**Background**

Clinical and research laboratories spin samples in conical 50 mL tubes in small benchtop centrifuges. To gather the pellet squarely in the tube's tip they need a swinging-bucket rotor: four buckets for two tubes each, upright at rest and level at speed. It fits an existing centrifuge, and users change it between runs.

**Goals**

- At the centrifuge's top speed of 4,500 rpm, give at least 2,900 × g at the tube's tip.
- Carry 150 g of filled tubes per bucket at that speed, with a factor of 2.5 on yield.
- Go onto the drive at any angle and lock by itself, even with 0.5 mm of dirt on the seat.
- Release and lift off with one hand, without tools: at most 44 N over at most 10 mm.
- Stand on a bench with its buckets swinging freely. Buckets lift off by hand.

**Constraints**

- Tubes: up to 29.5 mm diameter and 120 mm long, caps up to 35.5 mm; the tip is a cone 15 mm long, ending 4 mm wide. They seal themselves.
- Chamber: 330 mm diameter, 170 mm high above the rotor's foot.
- Mass: at most 4 kg with empty buckets.
- Drive head, heights from the rotor's foot: a cylinder for a 24 mm bore; below 8 mm it widens as a cone, 35° to the axis. Two spring pawls swing out to 33 mm across, up to 28 mm high. Their release teeth meet on the axis at 36 mm, in a 12 mm opening; each must be pushed 4.5 mm outward, which takes up to 10 N along the axis. The head ends at 41 mm; two pointed 4 mm drive pins, 18 mm apart, reach 46 mm.
- Cleaning: neutral detergent, 70% ethanol, autoclave at 121 °C.
- Balance: G2.5 without buckets.
- Volume: 2,000 a year.
- The maker is a laboratory-equipment firm with a general machine shop and sheet-metal work, and the usual suppliers of mouldings, castings, forgings, springs, fasteners, heat treatment and finishes.

# The design

**Getting a 120 mm tube past the axis**

At 4,500 rpm the rotor turns at 471 rad/s, so 2,900 × g needs a radius of 2,900 × 9.81 / 471² = 128 mm at the tube's tip. That is too short for the tube. A 120 mm tube lying level would reach back to 8 mm from the axis, where the rotor needs a neck for its handle and release. I put the tip at 144 mm, which leaves the cap at 24 mm and gives 3,260 × g.

The pivots lie 72 mm from the axis. The two tubes of a bucket can stand side by side along the pivot line or across it. Along it, each pivot has to sit outside a bore, about 10 mm further out than it would between the bores. The yoke then grows from 175 to about 187 mm across to keep the same metal behind each pivot. I set the tubes across the pivot line, one nearer the axis than the other, so the pivots tuck into the waist between the bores. At speed one tube lies above the other.

The price is a cap that swings close to the neck. With the longest tube and widest cap, the cap's corner is 35.75 mm to the side of the pivot and 48 mm above it, so it sweeps a radius of 59.9 mm and passes 12.1 mm from the axis. A straight 29 mm handle would be hit. The handle therefore has a waist of about 20 mm, and the nearest point of its outline, 105.5 mm up, is √(59.2² + 15.5²) = 61.2 mm from the pivot: 1.3 mm clear, or about 1 mm when the tube leans in its bore.

The bucket's foot sweeps 80.4 mm about the pivot. With the pivot 90 mm up, it clears the bench by 9.6 mm.

**Ten kilonewtons on two pivots**

A 75 g tube with all its mass at the tip pulls 0.075 × 471² × 0.144 = 2,400 N. An empty bucket of about 265 g, centred some 92 mm out, pulls 5,400 N. The worst bucket thus pulls 10.2 kN, or 5.1 kN on each pivot.

Each bucket hangs by two open-bottomed grooves on two trunnions. Closed holes would need pins drawn out to remove it; the grooves let it lift straight off, and the spin pulls their closed ends onto the trunnions. The trunnions are 15.8 mm in 16 mm grooves. Of each, 4.8 mm bears fully, so the pressure is 5,100 / (4.8 × 15.8) = 67 MPa.

Separate pins screwed into the arms are easier to make. But behind the pin's centreline the arm's head is only √(87.5² − 72²) − 38 = 11.7 mm deep, and at the pin's outer side it has already curved away. So the trunnions are one piece with the yoke. Where a trunnion meets the head, nominal bending is 5,100 × 8.1 / 526 = 79 MPa. The local peak is higher: I estimate 205 MPa with ordinary full tubes and 243 MPa with all the mass at the tips, still to be tested. A 5.5 mm root radius, extended inward on the side in tension, spreads it.

Aluminium 7075 would lighten the yoke, but it allows only 505 / 2.5 = 202 MPa. I choose stainless steel 420 tempered to 30 HRC, with a yield of 750 MPa. Two neighbouring buckets and the arm's own mass pull each head with 2 × 5.1 × cos 45° + 4.8 = 12 kN, so each arm carries a rib along its top, milled to about 4 mm wide where the caps pass. Left as forged, at 5 mm, it would clear the largest caps by an estimated 0.7 mm. Play takes 0.6 mm of that, and the 0.1 mm left is less than a forging's 0.5 mm tolerance. At the slimmest place, 25 mm from the axis, pull and bending together stress the rib's crest to 12,000 / 950 + 12,000 × 54 × 38 / 248,000 = 112 MPa, where 750 / 2.5 = 300 MPa is allowed. That isn't the arm's weakest section: 50 mm from the axis it is only about 41 mm deep, against 63 mm here, and the same sum gives 12,000 / 545 + 12,000 × 31 × 23 / 64,000 = 156 MPa, still well within the 300.

The buckets are 7075-T6, because their own mass makes half the pull. The bores are 30.4 mm at 36 mm pitch, so 35.5 mm caps fit side by side. Their floors follow the tube's 40° cone, so the tube isn't hung by its cap. The lower walls are 1.8 mm and the upper band 3.1 mm. Two blind holes between the bores take out about 22 g, at the price of webs only 1.4 mm thick.

**Locking without being asked**

The seat and lock need a hard, precise surface, and the pawls need a wide space above a narrow bore. Cut into the yoke, that would be an undercut deep in the hub. I use a separate sleeve of 420 at 50 HRC, pressed 0.03 mm tight into a plain 35 mm bore and held by four M4 screws.

A flat locking ledge would have to sit at one exact height. Dirt of 0.5 mm on the 35° cone lifts the rotor by 0.5 / sin 35° = 0.87 mm, and the pawls would then not get out. A ramp would let them out, but to rise 1.2 mm in the 4.5 mm there is, it needs 15°. Dry steel with friction of 0.3 holds up to 16.7°; greasy steel at 0.15 holds only 8.5°, and the rotor could come off at speed.

The sleeve's top edge therefore has three level treads, each 1.5 mm wide, with rises of 0.4 mm. A level tread doesn't push the pawls back in, however greasy it is. The lowest lies at 26.8 mm. Dirt lifts it to 27.67 mm, still 0.33 mm under the pawls at 28 mm. The price is up to 0.4 mm of play upward.

The drive pins enter two of ten holes in the hub's ceiling. The holes are 5.6 mm apart and their funnels 6 mm wide, so the funnels run into each other and leave no flat for a pin to rest on. The rotor turns by 18° at most.

**Letting go with one thumb**

A button in the handle pushes a rod with a 30° cone between the pawls' teeth. A 9 mm stroke spreads each by 5.15 mm against the 4.5 mm needed. The return spring, 1 mm wire with nine active coils, gives about 1.33 N/mm: 9.3 N at rest and 21.3 N pressed. With 10 N from the pawls the thumb meets 31 N. Two fingers hold under a flare that stands out 8 mm, and the same hand then lifts the rotor.

**Making it**

Milling the yoke from solid would start from a 17 kg steel round for a part of about 2 kg. A casting risks pores at the trunnion roots. I have it drop forged with 3.2° draft and nothing undercut below the arms, then machine the hub, the trunnions and the ribs' flanks where the caps pass. Dies can't form the handle's waist, so the handle is a separate aluminium knob screwed in 78 mm up. The yoke is painted dark grey, with fits and trunnions bare.

The buckets are milled from bar, since die casting would be too weak and porous, then anodised and sorted into matched sets. Knob, button, rod and sleeve are turned; the spring is coiled from stainless wire, and the M4 screws are bought.

The rod goes up through the knob, the spring drops over it, and the button screws on. This unit screws into the yoke, then the sleeve is pressed in from below and screwed. All threads get a locking compound that can be undone. The rotor is balanced by deepening pilot holes in the arm heads: 1 mm of depth removes 0.18 g at 80.5 mm, about 15 g·mm, where G2.5 allows 13. Buckets go on last.

**Against the brief**

- Force at the tip: met, 3,260 × g.
- Strength: to be tested. I estimate a factor of about 3 in the yoke, and 2.7 in the buckets' thin webs with all the mass at the tips. Fatigue from starts and stops isn't worked out. Yoke and buckets need a tested life in runs, and replacing before it ends, or they could burst.
- Any angle: met by geometry. Locking over dirt: to be tested with the pawls, dry and greasy. The lowest tread has 0.33 mm to spare, and none relies on friction. The test must also show that 0.4 mm of play doesn't let the rotor rattle or run out of balance at speed.
- Release: met on stroke, 9 mm of the 10 mm allowed; the 31 N, against 44 N, is worked, to be tested.
- Bench, and buckets off by hand: met, 9.6 mm clear.
- Tubes: they fit their bores, with 0.9 mm of play. Room for the largest caps: met on paper, to be tested on first forgings. They pass the milled ribs by an estimated 0.7 + 0.5 = 1.2 mm, less when a tube leans in its bore. Leaning moves a cap 0.45 × 120 / 91 = 0.6 mm sideways, and the bucket can slide 0.3 mm along its trunnions; (0.6 + 0.3) × cos 45° = 0.6 mm of that is towards the rib. The 0.6 mm left is enough for the milling's 0.1 mm tolerance and the paint.
- Chamber: met; in mid-swing the buckets' feet reach 305 mm across and the largest caps 150 mm high, in a chamber of 330 by 170 mm.
- Mass: met, 3.49 kg where 4 kg is allowed.
- Drive head: sizes matched; to be tested on one.
- Cleaning: to be tested. The bare trunnions need fresh grease after each autoclaving.
- Balance: to be tested on every rotor. The shop needs a balancing machine, and a crack test for the forgings.
- Volume: not shown. The machining hours for 2,000 yokes and 8,000 buckets a year have to be worked out against what the shop can give.
- Nothing stops a bucket at level, so a hand can tip it further until it slides off. The instructions must warn users to lift buckets off upright and never tip them past level. The hazard stays open: either the yoke gets a stop just past level, or the buyer must be asked whether a warning will do.

**Still open**

Not yet in the model that follows, and needed before release:
- the life of yoke and buckets
- a stop for the buckets just past level, unless the buyer agrees that a warning will do

design.py (build123d, millimetres) builds the pieces and their assembly, and ends with product, the parts list, where each made piece names the folder of its shop programs. Its other words: bodies: what moves as one, the first standing still; joins: how the copies of a body hold; joints: a tree, each at 0 in the pose drawn; holds_by: the pair that keeps a setting, or hand, or load; stops: copies that meet at the end of a range; springs: their two ends; order: each copy with the way it comes from, and how far; show: about six seconds of the product at work; comes_out: pulls right out; part_of: the larger machine; carries: the load of its use; yearly: how many are made in a year; spec: the ratings, loads, sizes and flows of such a product; turn: leaves its place by turning.

FILE: design.py
"""Swinging bucket rotor for eight 50 mL tubes, with a push-button hub."""
from math import cos, radians, sin, sqrt, tan

from build123d import *


# Layout: heights are from the foot of the hub
places, first_place = 4, 45
pivot_r, pivot_z, swung_r = 72, 90, 144

# Yoke: its bays lie along its own X and Y
draft, edge_r, forge_stock = 3.2, 1.5, 1.5
foot_z, foot_d, hub_taper = 10, 55.5, 10
neck_z, neck_d = 78, 21  # a die can't form the waist, so the knob is screwed in at this height
arm_w, arm_z = 14, 70  # the arm's width at that height
hub_blend, flank_blend = 7.5, 12
recess_x, recess_blend, recess_draft = 54.5, 12, 4  # behind the bucket's lugs
head_r, head_z, flank_y = 87.5, 99, 38
rib_h, rib_draft, rib_blend = 20, 5, 2
rib_rows = [(7, 72, 7), (17, 72, 5), (27, 73.8, 4), (38, 77.5, 6.5), (50, 82, 7), (62, 86.5, 7), (74, 91, 6.5)]  # (r, z, width) of its crest; milled slim where the tubes' caps pass
floor_line = [(68, 89.5, 20), (38, 58.5, 28), (12.3, 58.5, 14)]  # (r, z, radius) of the arm's top, beside the rib
keel_line = [(21, 0), (42, 32, 30), (75, 70.5, 15)]  # and of its underside
collar_d, root_r, root_y, root_angle = 17.5, 5.5, 37.5, 8
root_w, root_tilt, root_reach = 17, 30, 13.5  # on the side that is pulled, the root's round runs on into the head's flank
pin_d, pin_y, pin_edge = 15.8, 26.5, 1  # inside the bucket's groove
dimple_r, dimple_d, dimple_step, dimple_depth, balance_depth = 80.5, 5.5, 13, 0.7, 1.8  # balancing leaves each its own depth
spot_step, spot_depth = 8, 0.2
cavity_d, cavity_z, cavity_chamfer, passage_d = 35, 42, 0.8, 11.5
# The funnels run into each other, so the drive head's two pointed 4 mm pins find a pair of holes at any angle
drive_count, drive_hole_d, drive_hole_r, drive_hole_depth, funnel_d, funnel_angle = 10, 4.2, 9, 7, 6, 60
screw_d, screw_r, screw_l, screw_tap = 4, 22.5, 12, 9  # M4
neck_thread, neck_pitch, neck_tap = 14, 1.5, 24  # M14 x 1.5
pilot_d, pilot_l, pilot_play, pilot_chamfer = 14.5, 4, 0.06, 0.5  # centres the knob

# Bucket: heights are from its pivot
top_z, lug_z, bottom_z = 19, -10, -76.5
band_r, body_r, foot_h, foot_angle = 18.3, 17, 18, 30
lug_w, lug_y, lug_angle, lug_blend = 22, 34.6, 20, 12
bevel_w, bevel_angle = 3, 30
groove_w, groove_chamfer, groove_angle = 16, 2.3, 30  # the chamfer keeps the groove off the trunnion's root
groove_y = pin_y - 0.3
lug_root = 0.8  # rounds the loaded corners, under the lugs and in the grooves; the trunnion's edge clears it
mouth_chamfer, mouth_w, mouth_offset = 2.5, 6, 2  # the groove floor's lead-in for the trunnion's end
bore_d, bore_pitch, lead_in = 30.4, 36, 0.5  # tube 50 hole: 30.2 to 31 when anodised
cone_angle, tip_d = 40, 4  # tube 50: its cone is 15 long, from 29.3 to a flat tip
cone_blend, tip_blend = 2.3, 2  # both clear of the tube
tip_z = pivot_r - swung_r
hole_d, hole_y, hole_chamfer = 8.5, 10.5, 0.3
hole_depth = 70

# Knob, button and rod
rim_d, rim_z, rim_t = 45, 132.5, 1.8
dish_d, dish_z = 30, 128
grip_d, grip_z, flare_z, waist_d, waist_z = 29, 112, 125, 20, 94
button_bore, button_play, button_top, button_edge, ring_z = 25, 0.15, 144.5, 0.8, 138.5
button_foot, stroke = 121, 9
spigot_l, relief_d, relief_w = 21, 11.8, 3
floor_z, stem_hole = 100, 7.8  # the knob's floor; it drains past the stem and the rod's flats
rod_d, rod_tip_d, rod_tip_z, rod_angle = 11.11, 0.8, 36, 30  # the cone spreads each pawl by 5.15
stem_d, socket_l, flats_l, fit_play = 7, 4, 7, 0.03  # the stem is centred in the button
rod_thread, rod_pitch, rod_thread_l, rod_relief = 5, 0.8, 9, (3.8, 2)  # M5
spring_d, spring_wire, spring_free, spring_coils = 10, 1, 31, 9
spring_pocket, spring_z = 11, 124

# Sleeve: it mates with the centrifuge's own drive head
flange_d, flange_ring, ring_groove = 56, 2.5, (0.8, 0.5)
sleeve_z, sleeve_bore, sleeve_press, spigot_root = 28, 24, 0.03, 0.6
seat_h, seat_angle = 8, 35
tread_count, tread_w, tread_h = 3, 1.5, 0.4  # level, so grease can't free the pawls; they rise 1.2, and 0.5 of dirt on the cone lifts them 0.87
screw_hole, counterbore_d, counterbore_h = 4.5, 7.5, 4.5

UP = (Align.CENTER, Align.CENTER, Align.MIN)
DOWN = (Align.CENTER, Align.CENTER, Align.MAX)


def slope(angle):
    return tan(radians(angle))


def polar(r, angle):
    return r * cos(radians(angle)), r * sin(radians(angle))


def rounded(*corners):
    """A closed outline in the open sketch, through corners (x, y) or (x, y, radius)."""
    outline = Face(Wire.make_polygon([c[:2] for c in corners]))
    for x, y, radius in (c for c in corners if len(c) == 3):
        outline = outline.fillet_2d(radius, [outline.vertices().sort_by_distance((x, y, 0))[0]])
    return add(outline)


def turned(*corners):
    """An outline of (r, z) corners, revolved about Z."""
    with BuildPart(mode=Mode.PRIVATE) as body:
        with BuildSketch(Plane.XZ):
            rounded(*corners)
        revolve(axis=Axis.Z)
    return body.part


def drilled(d, depth):
    """A drill's hole from z = 0 down to its point."""
    return turned((0, 0), (d / 2, 0), (d / 2, d / 2 * slope(31) - depth), (0, -depth))


# The yoke's side outlines (r, z, radius): over the head and the arm to the neck, and under the arm to the head
stock_z, parting_z, clear_r = foot_z - forge_stock, pivot_z + 0.5, 180
topside = [(head_r + (pivot_z - stock_z) * slope(draft), stock_z), (head_r - (head_z - pivot_z) * slope(draft), head_z, 4), (75.5, head_z, 2.5), *floor_line, (neck_d / 2 - 0.1, neck_z + forge_stock)]
underside = [*keel_line, (head_r - 6 * slope(draft), pivot_z - 6, 2), (head_r + 0.5 * slope(draft), parting_z)]
trunnions = [Rot(Z=360 / places * k) * Pos(pivot_r, 0, pivot_z) * Rot(Y=-root_tilt) * Rot(X=side) for k in range(places) for side in (-90, 90)]
arms = [first_place + 360 / places * k for k in range(places)]
balance_holes = [polar(dimple_r, arm) for arm in arms]
dimples = [polar(dimple_r, arm + side * dimple_step) for arm in arms for side in (-1, 1)]
spots = [polar(dimple_r, arm + side * spot_step) for arm in arms[1::2] for side in (-1, 1)]
screws = [polar(screw_r, arm) for arm in arms]
drive_holes = [polar(drive_hole_r, 360 / drive_count * k) for k in range(drive_count)]
funnel_h = (funnel_d - drive_hole_d) / 2 / slope(funnel_angle / 2)


def skirt():
    """The room under the arms and heads."""
    return turned(*underside, (clear_r, parting_z), (clear_r, 0))


def recess():
    """The room under a bay's trunnions; it widens downward."""
    high_y = flank_y - 0.5 * slope(draft)
    low_y = high_y + parting_z * slope(recess_draft)
    with BuildPart(mode=Mode.PRIVATE) as room:
        with BuildSketch(Plane.YZ.offset(recess_x - 15)):
            rounded((low_y, 0), (high_y, parting_z), (-high_y, parting_z), (-low_y, 0))
        extrude(amount=head_r - recess_x + 25)
        for side in (1, -1):
            split(bisect_by=Plane((recess_x, -side * high_y, parting_z), z_dir=(1, side, -sqrt(2) * slope(recess_draft))))
        fillet(room.edges().filter_by(lambda e: e.bounding_box().size.Z > pivot_z / 2).sort_by(Axis.X)[2:4], recess_blend)
    return room.part


def bay():
    """The room for one bucket, between two arms; it widens upward."""
    high = head_z + 3
    low_y, high_y = (flank_y + (z - pivot_z) * slope(draft) for z in (0, high))
    with BuildPart(mode=Mode.PRIVATE) as room:
        with BuildSketch(Plane.YZ):
            rounded((low_y, 0), (high_y, high), (-high_y, high), (-low_y, 0))
        extrude(amount=head_r + 10)
        for side in (1, -1):
            split(bisect_by=Plane((arm_w / sqrt(2), 0, arm_z), z_dir=(1, side, sqrt(2) * slope(draft))))
        Cone(*(foot_d / 2 + (foot_z - z) * slope(hub_taper) for z in (0, high)), high, align=UP, rotation=(0, 0, 180), mode=Mode.SUBTRACT)
        for pair, radius in ((slice(2, 4), flank_blend), (slice(2), hub_blend)):
            fillet(room.edges().filter_by(lambda e: e.bounding_box().size.Z > pivot_z / 2).sort_by(Axis.X)[pair], radius)
    return room.part


def rib():
    """The round-topped rib along an arm; it runs out into the neck and the head."""
    with BuildPart(mode=Mode.PRIVATE) as ridge:
        for r, z, w in rib_rows:
            foot, top_r = w / 2 + rib_h * slope(rib_draft), w / 2 - 0.2
            with BuildSketch(Plane.YZ.offset(r)):
                rounded((foot, z - rib_h), (w / 2, z, top_r), (-w / 2, z, top_r), (-foot, z - rib_h))
        loft()
    return ridge.part


def cross():
    """Hub, arms, ribs and heads as seen from above, drafted all the way down."""
    room, ridge = bay(), rib()
    with BuildPart(mode=Mode.PRIVATE) as body:
        add(turned((0, stock_z), *topside, (0, neck_z + forge_stock)))
        with PolarLocations(0, places):
            add(room, mode=Mode.SUBTRACT)
        fillet(body.edges(Select.NEW).filter_by(lambda e: e.center().Z > foot_z), edge_r)
        with PolarLocations(0, places, first_place):
            add(ridge)
        fillet(body.edges(Select.NEW), rib_blend)
    return body.part


def trunnion():
    """Along Z from the middle of its bay: the pin and its round root, which is trimmed to the collar except toward -X."""
    outline = [(0, pin_y), (pin_d / 2, pin_y, pin_edge), (pin_d / 2, root_y, root_r), (root_reach, root_y + (root_reach - pin_d / 2) * slope(root_angle))]
    with BuildPart(mode=Mode.PRIVATE) as pin:
        add(turned((0, 0), (collar_d / 2, 0), (collar_d / 2, flank_y + 0.7, 2), (collar_d / 2 - 4, flank_y + 4), (0, flank_y + 4)))
        Box(2 * collar_d, root_w, flank_y + 3, align=(Align.MAX, Align.CENTER, Align.MIN))
        add(turned(*outline, (collar_d / 2, flank_y + 5), (0, flank_y + 5)), mode=Mode.INTERSECT)
    return pin.part


def make_yoke():
    hollow, pin = recess(), trunnion()
    balance_hole = drilled(dimple_d, balance_depth)
    drive_hole = drilled(drive_hole_d, drive_hole_depth) + Cone(drive_hole_d / 2, funnel_d / 2, funnel_h, align=DOWN, mode=Mode.PRIVATE)
    with BuildPart() as yoke:
        add(cross())
        split(bisect_by=Plane.XY.offset(foot_z))
        add(skirt(), mode=Mode.SUBTRACT)
        with PolarLocations(0, places):
            add(hollow, mode=Mode.SUBTRACT)
        with Locations(*trunnions):
            add(pin)
        with Locations((0, 0, neck_z)):
            Cylinder(neck_d, 2 * forge_stock, align=UP, mode=Mode.SUBTRACT)
            CounterBoreHole(neck_thread / 2, pilot_d / 2, pilot_l + 1, neck_tap)
            CounterSinkHole(passage_d / 2, pilot_d / 2 + pilot_chamfer, counter_sink_angle=90)
        with Locations(Plane.XY.offset(foot_z).rotated((180, 0, 0))):
            CounterSinkHole(cavity_d / 2, cavity_d / 2 + cavity_chamfer, cavity_z - foot_z, 90)
            with Locations(*screws):
                Hole(screw_d / 2, screw_tap)
        with Locations(*[(x, y, cavity_z) for x, y in drive_holes]):
            add(drive_hole, rotation=(180, 0, 0), mode=Mode.SUBTRACT)
        with Locations((0, 0, head_z)):
            with Locations(*balance_holes):
                add(balance_hole, mode=Mode.SUBTRACT)
            with Locations(*dimples):
                Hole(dimple_d / 2, dimple_depth)
            with Locations(*spots):
                Hole(dimple_d / 2, spot_depth)
    return yoke.part


def seat_z(r):
    """The height of a bore's conical floor at the radius r."""
    return tip_z + (r - tip_d / 2) / slope(cone_angle)


def bucket_plan():
    """The top of a bucket: a band round each bore, blended into the two lugs."""
    root = lug_w / 2 + lug_y * slope(lug_angle)
    with BuildSketch(mode=Mode.PRIVATE) as plan:
        with GridLocations(bore_pitch, 0, 2, 1):
            Circle(band_r)
        Polygon((root, 0), (lug_w / 2, lug_y), (-lug_w / 2, lug_y), (-root, 0), (-lug_w / 2, -lug_y), (lug_w / 2, -lug_y), align=None)
        fillet(plan.vertices().filter_by(lambda v: abs(abs(v.Y) - band_r) < 1), lug_blend)
    return plan.face()


def make_bucket():
    r, tip_r = bore_d / 2, tip_blend * cos(radians(cone_angle))
    tip = Pos(Z=seat_z(0) + tip_blend / sin(radians(cone_angle))) * Sphere(tip_blend)
    bore = turned((0, top_z), (r + lead_in, top_z), (r, top_z - lead_in), (r, seat_z(r), cone_blend), (tip_r, seat_z(tip_r)), (0, seat_z(tip_r))) + tip
    hole = drilled(hole_d, hole_depth)
    with BuildPart() as bucket:
        with BuildSketch(Plane.XY.offset(bottom_z)):
            SlotCenterToCenter(bore_pitch, 2 * body_r)
        extrude(amount=lug_z - bottom_z)
        chamfer(bucket.edges().group_by(Axis.Z)[0], foot_h * slope(foot_angle), foot_h, reference=bucket.faces().sort_by(Axis.Z)[0])
        with BuildSketch(Plane.XY.offset(lug_z)):
            add(bucket_plan())
        extrude(amount=top_z - lug_z)
        fillet(bucket.faces().filter_by(Plane.XY).sort_by(Axis.Z)[1].inner_wires().edges(), lug_root)
        chamfer(bucket.edges().group_by(Axis.Z)[-1], lead_in)
        for side in (1, -1):
            split(bisect_by=Plane((0, side * (lug_y - bevel_w), top_z), z_dir=(0, -side * slope(bevel_angle), -1)))
            with BuildSketch(Plane.XZ.offset(-side * groove_y)):
                Circle(groove_w / 2)
                Rectangle(groove_w, 1 - lug_z, align=DOWN[1:])
            extrude(amount=-side * (lug_y - groove_y), mode=Mode.SUBTRACT)
            chamfer(bucket.edges(Select.LAST).filter_by(lambda e: abs(e.center().Y - side * lug_y) < 0.01 and abs(e.center().X) < groove_w / 2 + 0.01), groove_chamfer * slope(groove_angle), groove_chamfer,
                    reference=bucket.faces().sort_by(Axis.Y, reverse=side < 0)[-1])
            groove_floor = bucket.faces().sort_by_distance((0, side * groove_y, 0))[0]
            fillet(groove_floor.edges().sort_by(Axis.Z)[1:], lug_root)
            with BuildSketch(Plane.XZ.offset(-side * groove_y)), Locations((0, lug_z - mouth_offset)):
                SlotCenterToCenter(mouth_w, 2 * (mouth_offset + mouth_chamfer))
            extrude(amount=side * (mouth_chamfer + 0.5), taper=45, mode=Mode.SUBTRACT)
        with Locations((0, 0, top_z)), GridLocations(0, 2 * hole_y, 1, 2):
            add(hole, mode=Mode.SUBTRACT)
            Cone(hole_d / 2, hole_d / 2 + hole_chamfer, hole_chamfer, align=DOWN, mode=Mode.SUBTRACT)
        with GridLocations(bore_pitch, 0, 2, 1):
            add(bore, mode=Mode.SUBTRACT)
    return bucket.part


# Turned outlines (r, z, radius), at their heights in the rotor
spigot_z, pilot_z, stop_z = neck_z - spigot_l, neck_z - pilot_l, button_foot - stroke
knob_spigot = [(neck_thread / 2 - 1.2, spigot_z), (neck_thread / 2, spigot_z + 1.2)]
knob_pilot = [((pilot_d - pilot_play) / 2, pilot_z), ((pilot_d - pilot_play) / 2, neck_z)]
knob_outside = [(neck_d / 2, neck_z), (waist_d / 2 - 0.2, waist_z, 50), (grip_d / 2, grip_z, 40), (grip_d / 2, flare_z, 2), (rim_d / 2, rim_z - rim_t, 1)]
knob_rim = [(rim_d / 2, rim_z, 0.8), (rim_d / 2 - 1.3, rim_z)]
knob_inside = [(dish_d / 2, dish_z), (button_bore / 2 + 0.3, dish_z), (button_bore / 2, dish_z - 0.3), (button_bore / 2, stop_z), (spring_pocket / 2, stop_z)]
button_r, ring_w = (button_bore - button_play) / 2, 1.6
button_ring = [(button_r, ring_z - ring_w / 2), (button_r - 0.5, ring_z, 0.4), (button_r, ring_z + ring_w / 2)]
stem_r, stem_top = (stem_d - fit_play) / 2, spring_z + socket_l
rod_top = stem_top + rod_thread_l
button_tap = rod_top + 2
rod_tip = [(rod_tip_d / 2, rod_tip_z), (rod_d / 2, rod_tip_z + (rod_d - rod_tip_d) / 2 / slope(rod_angle))]
spigot_r, seat_r = (cavity_d + sleeve_press) / 2, sleeve_bore / 2 + seat_h * slope(seat_angle)
treads = [(sleeve_bore / 2 + k * tread_w, sleeve_z - (tread_count - k + drop) * tread_h) for k in range(tread_count, 0, -1) for drop in (0, 1)]
sleeve_inside = [*treads, (sleeve_bore / 2, sleeve_z - tread_count * tread_h), (sleeve_bore / 2, seat_h), (seat_r, 0)]


def make_knob():
    relief = [(neck_thread / 2, pilot_z - relief_w), (relief_d / 2, pilot_z - relief_w), (relief_d / 2, pilot_z)]
    with BuildPart() as knob:
        add(turned((0, spigot_z), *knob_spigot, *relief, *knob_pilot, *knob_outside, *knob_rim, *knob_inside, (0, stop_z)))
        with Locations((0, 0, stop_z)):
            CounterBoreHole(stem_hole / 2, spring_pocket / 2, stop_z - floor_z)
    return knob.part


def make_button():
    with BuildPart() as button:
        add(turned((0, button_foot), (button_r - 0.5, button_foot), (button_r, button_foot + 0.5), *button_ring, (button_r, button_top, button_edge), (0, button_top)))
        with Locations(Pos(Z=button_foot) * Rot(X=180)):
            CounterBoreHole(rod_thread / 2, spring_pocket / 2, spring_z - button_foot, button_tap - button_foot)
            Hole(stem_d / 2, stem_top - button_foot)
    return button.part


def make_rod():
    r, (neck, neck_w) = rod_thread / 2, rod_relief
    thread = [(neck / 2, stem_top), (neck / 2, stem_top + neck_w), (r, stem_top + neck_w), (r, rod_top - 0.6), (r - 0.6, rod_top)]
    with BuildPart() as rod:
        add(turned((0, rod_tip_z), *rod_tip, (rod_d / 2, spigot_z), (stem_r, spigot_z), (stem_r, stem_top), *thread, (0, rod_top)))
        with Locations((0, 0, spigot_z)), GridLocations(0, stem_d + rod_d, 1, 2):
            Box(rod_d, rod_d, flats_l, align=DOWN, mode=Mode.SUBTRACT)  # spanner flats
    return rod.part


def make_sleeve():
    r, (w, deep) = flange_d / 2, ring_groove
    flange = [(r - 0.5, 0), (r, 0.5), (r, flange_ring - w / 2), (r - deep, flange_ring - w / 2), (r - deep, flange_ring + w / 2), (r, flange_ring + w / 2), (r, foot_z)]
    spigot = [(spigot_r, foot_z, spigot_root), (spigot_r, sleeve_z - 0.5), (spigot_r - 0.5, sleeve_z)]
    with BuildPart() as sleeve:
        add(turned(*flange, *spigot, *sleeve_inside))
        with Locations(Rot(X=180)), Locations(*screws):
            CounterBoreHole(screw_hole / 2, counterbore_d / 2, counterbore_h, foot_z)
    return sleeve.part


def make_spring():
    with BuildPart() as spring:
        Cylinder(spring_d / 2, spring_z - floor_z, align=UP)
        Hole(spring_d / 2 - spring_wire)
    return spring.part


def make_screw():
    """ISO 4762 M4 x 12."""
    with BuildPart() as screw:
        Cylinder(3.5, 4, align=UP)
        Cylinder(screw_d / 2, screw_l, align=DOWN)
        with BuildSketch(Plane.XY.offset(4)):
            RegularPolygon(1.5, 6, major_radius=False)
        extrude(amount=-2.2, mode=Mode.SUBTRACT)
    return screw.part


if __name__ == "__main__":
    bucket, screw, turn = make_bucket(), make_screw(), Rot(Z=first_place)
    assembly = Compound(children=[
        turn * make_yoke(),  # Yoke-1
        turn * make_sleeve(),  # Sleeve-1
        *[turn * Pos(x, y, counterbore_h) * Rot(X=180) * screw for x, y in screws],  # Sleeve screw
        make_knob(),  # Knob-1
        make_rod(),  # Release rod-1
        Pos(Z=floor_z) * make_spring(),  # Return spring-1
        make_button(),  # Button-1
        *[Rot(Z=angle) * Pos(pivot_r, 0, pivot_z) * bucket for angle in arms],  # Bucket
    ])

buckets = {f"bucket {k + 1}": angle for k, angle in enumerate(arms)}
swing = lambda degrees: {f"{name}.turn": degrees for name in buckets}
thread = lambda male, d, pitch, z0, z1: {"male": male, "d": d, "pitch": pitch, "from": [0, 0, z0], "to": [0, 0, z1]}
screw_copies = [f"Sleeve screw-{k + 1}" for k in range(places)]
bucket_copies = [f"Bucket-{k + 1}" for k in range(places)]
on_bucket = lambda x, z: [*polar(pivot_r + x, first_place), pivot_z + z]
on_trunnion = lambda arm, side: list((Rot(Z=arm) * Pos(pivot_r - pin_d / 2, side * (groove_y + lug_y) / 2, pivot_z)).position)
engage, lift = 20, 90  # a raised bucket is clear of its trunnions, and of the heads
swing_in = -16.6  # pushed inward, a bucket meets the hub
tube_pull, bucket_pull, arm_pull = 2400, 5400, 4800  # newtons at top speed: a full tube at most, an empty bucket, an arm with its head
rotor_weight, bucket_weight, pawl_force = 24, 2.6, 10  # newtons; the pawls' springs are the centrifuge's

product = {
    "name": "Swinging bucket rotor, 4 x 2 x 50 mL",
    "yearly": 2000,
    "part_of": "benchtop centrifuge",
    "pieces": {
        # The yoke is tempered at 630 C, above the range that embrittles 420, to 30 HRC (yield 750 MPa); full tubes at top speed stress it to 205 MPa
        "Yoke": {"folder": "yoke", "material": "stainless steel 420", "finish": "#303032 paint", "threads": [thread(False, neck_thread, neck_pitch, pilot_z - 1, neck_z - neck_tap)]},
        "Bucket": {"folder": "bucket", "material": "aluminium 7075-T6", "finish": "#141416 anodised aluminium"},
        "Knob": {"folder": "knob", "material": "aluminium 6061-T6", "finish": "#303032 anodised aluminium", "threads": [thread(True, neck_thread, neck_pitch, spigot_z, pilot_z - relief_w)]},
        "Button": {"folder": "button", "material": "aluminium 6061-T6", "finish": "#1f6b30 anodised aluminium", "threads": [thread(False, rod_thread, rod_pitch, stem_top, button_tap)]},
        "Release rod": {"folder": "rod", "material": "stainless steel 420", "finish": "stainless steel", "threads": [thread(True, rod_thread, rod_pitch, stem_top + rod_relief[1], rod_top)]},
        "Return spring": {"folder": "spring", "material": "stainless steel 304", "finish": "stainless steel"},
        "Sleeve": {"folder": "sleeve", "material": "stainless steel 420", "finish": "stainless steel"},
        "Sleeve screw": {"bought": f"ISO4762 M{screw_d}x{screw_l}", "material": "stainless steel 304", "finish": "stainless steel"},
    },
    "bodies": {"rotor": ["Yoke-1"], "button": ["Button-1", "Release rod-1"], **{name: [copy] for name, copy in zip(buckets, bucket_copies)}},
    # Every thread is set in a medium locking compound, which bears the autoclave and can be undone for service
    "joins": [["Sleeve-1", "Yoke-1", "press"], ["Knob-1", "Yoke-1", "glue"], ["Button-1", "Release rod-1", "glue"], *[[copy, "Yoke-1", "glue"] for copy in screw_copies]],
    # The rotor's own spin has no joint: shaft, drive head and pawls belong to the centrifuge
    "joints": [
        # The button is also free to turn in the knob
        {"name": "release", "type": "slide", "on": "rotor", "moves": "button", "at": [0, 0, button_top], "axis": [0, 0, -1], "range": [0, stroke]},
        # No stop holds a bucket at 90: the spin levels it, and a hand can tip it further until it slides off
        *[{"name": name, "type": "turn-slide", "on": "rotor", "moves": name, "at": [*polar(pivot_r, angle), pivot_z], "axis": [0, 0, 1], "about": [*polar(1, angle - 90), 0],
           "range": {"slide": [0, lift], "turn": [swing_in, 90]}, "comes_out": True, "holds_by": "load"} for name, angle in buckets.items()],
    ],
    "stops": [{"joint": "release", "at": 0, "between": ["Release rod-1", "Knob-1"]}, {"joint": "release", "at": stroke, "between": ["Button-1", "Knob-1"]},
              *[{"joint": f"{name}.turn", "at": swing_in, "between": [copy, "Yoke-1"]} for name, copy in zip(buckets, bucket_copies)]],
    "springs": [{"copy": "Return spring-1", "from": ["rotor", [0, 0, floor_z]], "to": ["button", [0, 0, spring_z]]}],
    "order": [
        {"group": "knob", "steps": [{"put": ["Knob-1"]}, {"put": ["Release rod-1"], "from": [0, 0, -1], "travel": 85}, {"put": ["Return spring-1"], "from": [0, 0, 1], "travel": 40}, {"put": ["Button-1"], "from": [0, 0, 1], "travel": 20}]},
        {"put": ["Yoke-1"]},
        {"put": ["@knob"], "from": [0, 0, 1], "travel": 65},
        {"put": ["Sleeve-1"], "from": [0, 0, -1], "travel": 25},
        {"put": screw_copies, "from": [0, 0, -1], "travel": 20},
        {"put": bucket_copies, "from": [0, 0, 1], "travel": 100},
    ],
    "show": [{"move": {"release": stroke}, "seconds": 0.7}, {"move": {"release": 0}, "seconds": 0.5}, {"move": swing(90), "seconds": 2.5}, {"move": swing(0), "seconds": 2.5}],
    # 150 g a bucket at rest; the pulls at top speed stand under "loads"
    "carries": [{"on": [copy], "newtons": 1.5} for copy in bucket_copies],
    "spec": {
        "size": [2 * head_r, 2 * head_r, button_top], "grams": 3490, "rpm": 4500, "rcf": 3260,
        "mates": [["Bucket-1", "tube 50 hole"]],
        "wetted": bucket_copies, "meets": ["water", "ethanol", "autoclave"], "range_c": [-10, 121],  # only spills and washing wet the buckets
        "loads": [{"joint": "release", "newtons": 44},
                  *[{"on": "Yoke-1", "newtons": arm_pull, "way": [*polar(1, arm - first_place), 0], "at": [*polar(dimple_r, arm - first_place), pivot_z]} for arm in arms],
                  *[{"on": "Yoke-1", "newtons": tube_pull + bucket_pull / 2, "way": [*polar(1, arm), 0], "at": on_trunnion(arm, side)} for arm in arms for side in (1, -1)],
                  *[{"on": "Bucket-1", "newtons": tube_pull + bucket_pull / 2, "way": [0, 0, -1], "at": on_bucket(side * bore_pitch / 2, tip_z)} for side in (1, -1)]],
        "acts": [
            # The rotor is held loosely: over the last 3 mm the funnels turn it, by 18 degrees at most, onto the drive's pins
            {"act": "set rotor on drive", "mate": "centrifuge drive head", "grip": "Knob-1", "at": [0, 0, flare_z], "by": ["weight", "the drive head's pawls"],
             "curve": [[0, -rotor_weight], [20, -rotor_weight], [28, pawl_force - rotor_weight], [39, pawl_force - rotor_weight], [40, -rotor_weight]], "source": "worked"},
            {"act": "bucket hang", "joint": "bucket 1.slide", "from": engage, "to": 0, "grip": "Bucket-1", "at": on_bucket(bore_pitch / 2 + 8, top_z - 8), "hold": "Yoke-1", "by": ["weight"],
             "curve": [[engage, -bucket_weight], [0, -bucket_weight]], "source": "worked"},
            {"act": "bucket swing check", "joint": "bucket 1.turn", "from": 0, "to": 90, "grip": "Bucket-1", "at": on_bucket(bore_pitch / 2, -55), "hold": "Yoke-1", "by": ["weight", "grease"],
             "curve": [[0, 0.05], [30, 0.5], [60, 0.85], [90, 1]], "source": "worked"},
            {"act": "tube into hole", "mate": "tube 50", "hold": "Bucket-1", "at": on_bucket(bore_pitch / 2, top_z), "by": ["weight"], "curve": [[0, -0.65], [top_z - tip_z, -0.65]], "source": "worked"},
            {"act": "tube from hole", "mate": "tube 50", "hold": "Bucket-1", "at": on_bucket(bore_pitch / 2, top_z), "by": ["weight"], "curve": [[0, 0.7], [top_z - tip_z, 0.65]], "source": "worked"},
            {"act": "bucket lift off", "joint": "bucket 1.slide", "from": 0, "to": lift, "grip": "Bucket-1", "at": on_bucket(bore_pitch / 2 + 8, top_z - 8), "hold": "Yoke-1", "by": ["weight"],
             "curve": [[0, bucket_weight], [lift, bucket_weight]], "source": "worked"},
            {"act": "press release button", "joint": "release", "from": 0, "to": stroke, "grip": "Button-1", "at": [0, 0, button_top], "hold": "Knob-1", "by": ["Return spring-1", "the drive head's pawls"],
             "curve": [[0, 9.3], [1, 10.6 + pawl_force / 2], [stroke, 21.3 + pawl_force]], "source": "worked"},
            {"act": "lift rotor off drive", "mate": "centrifuge drive head", "grip": "Knob-1", "at": [0, 0, flare_z], "by": ["weight"], "curve": [[0, rotor_weight], [40, rotor_weight]], "source": "worked"},
        ],
    },
}
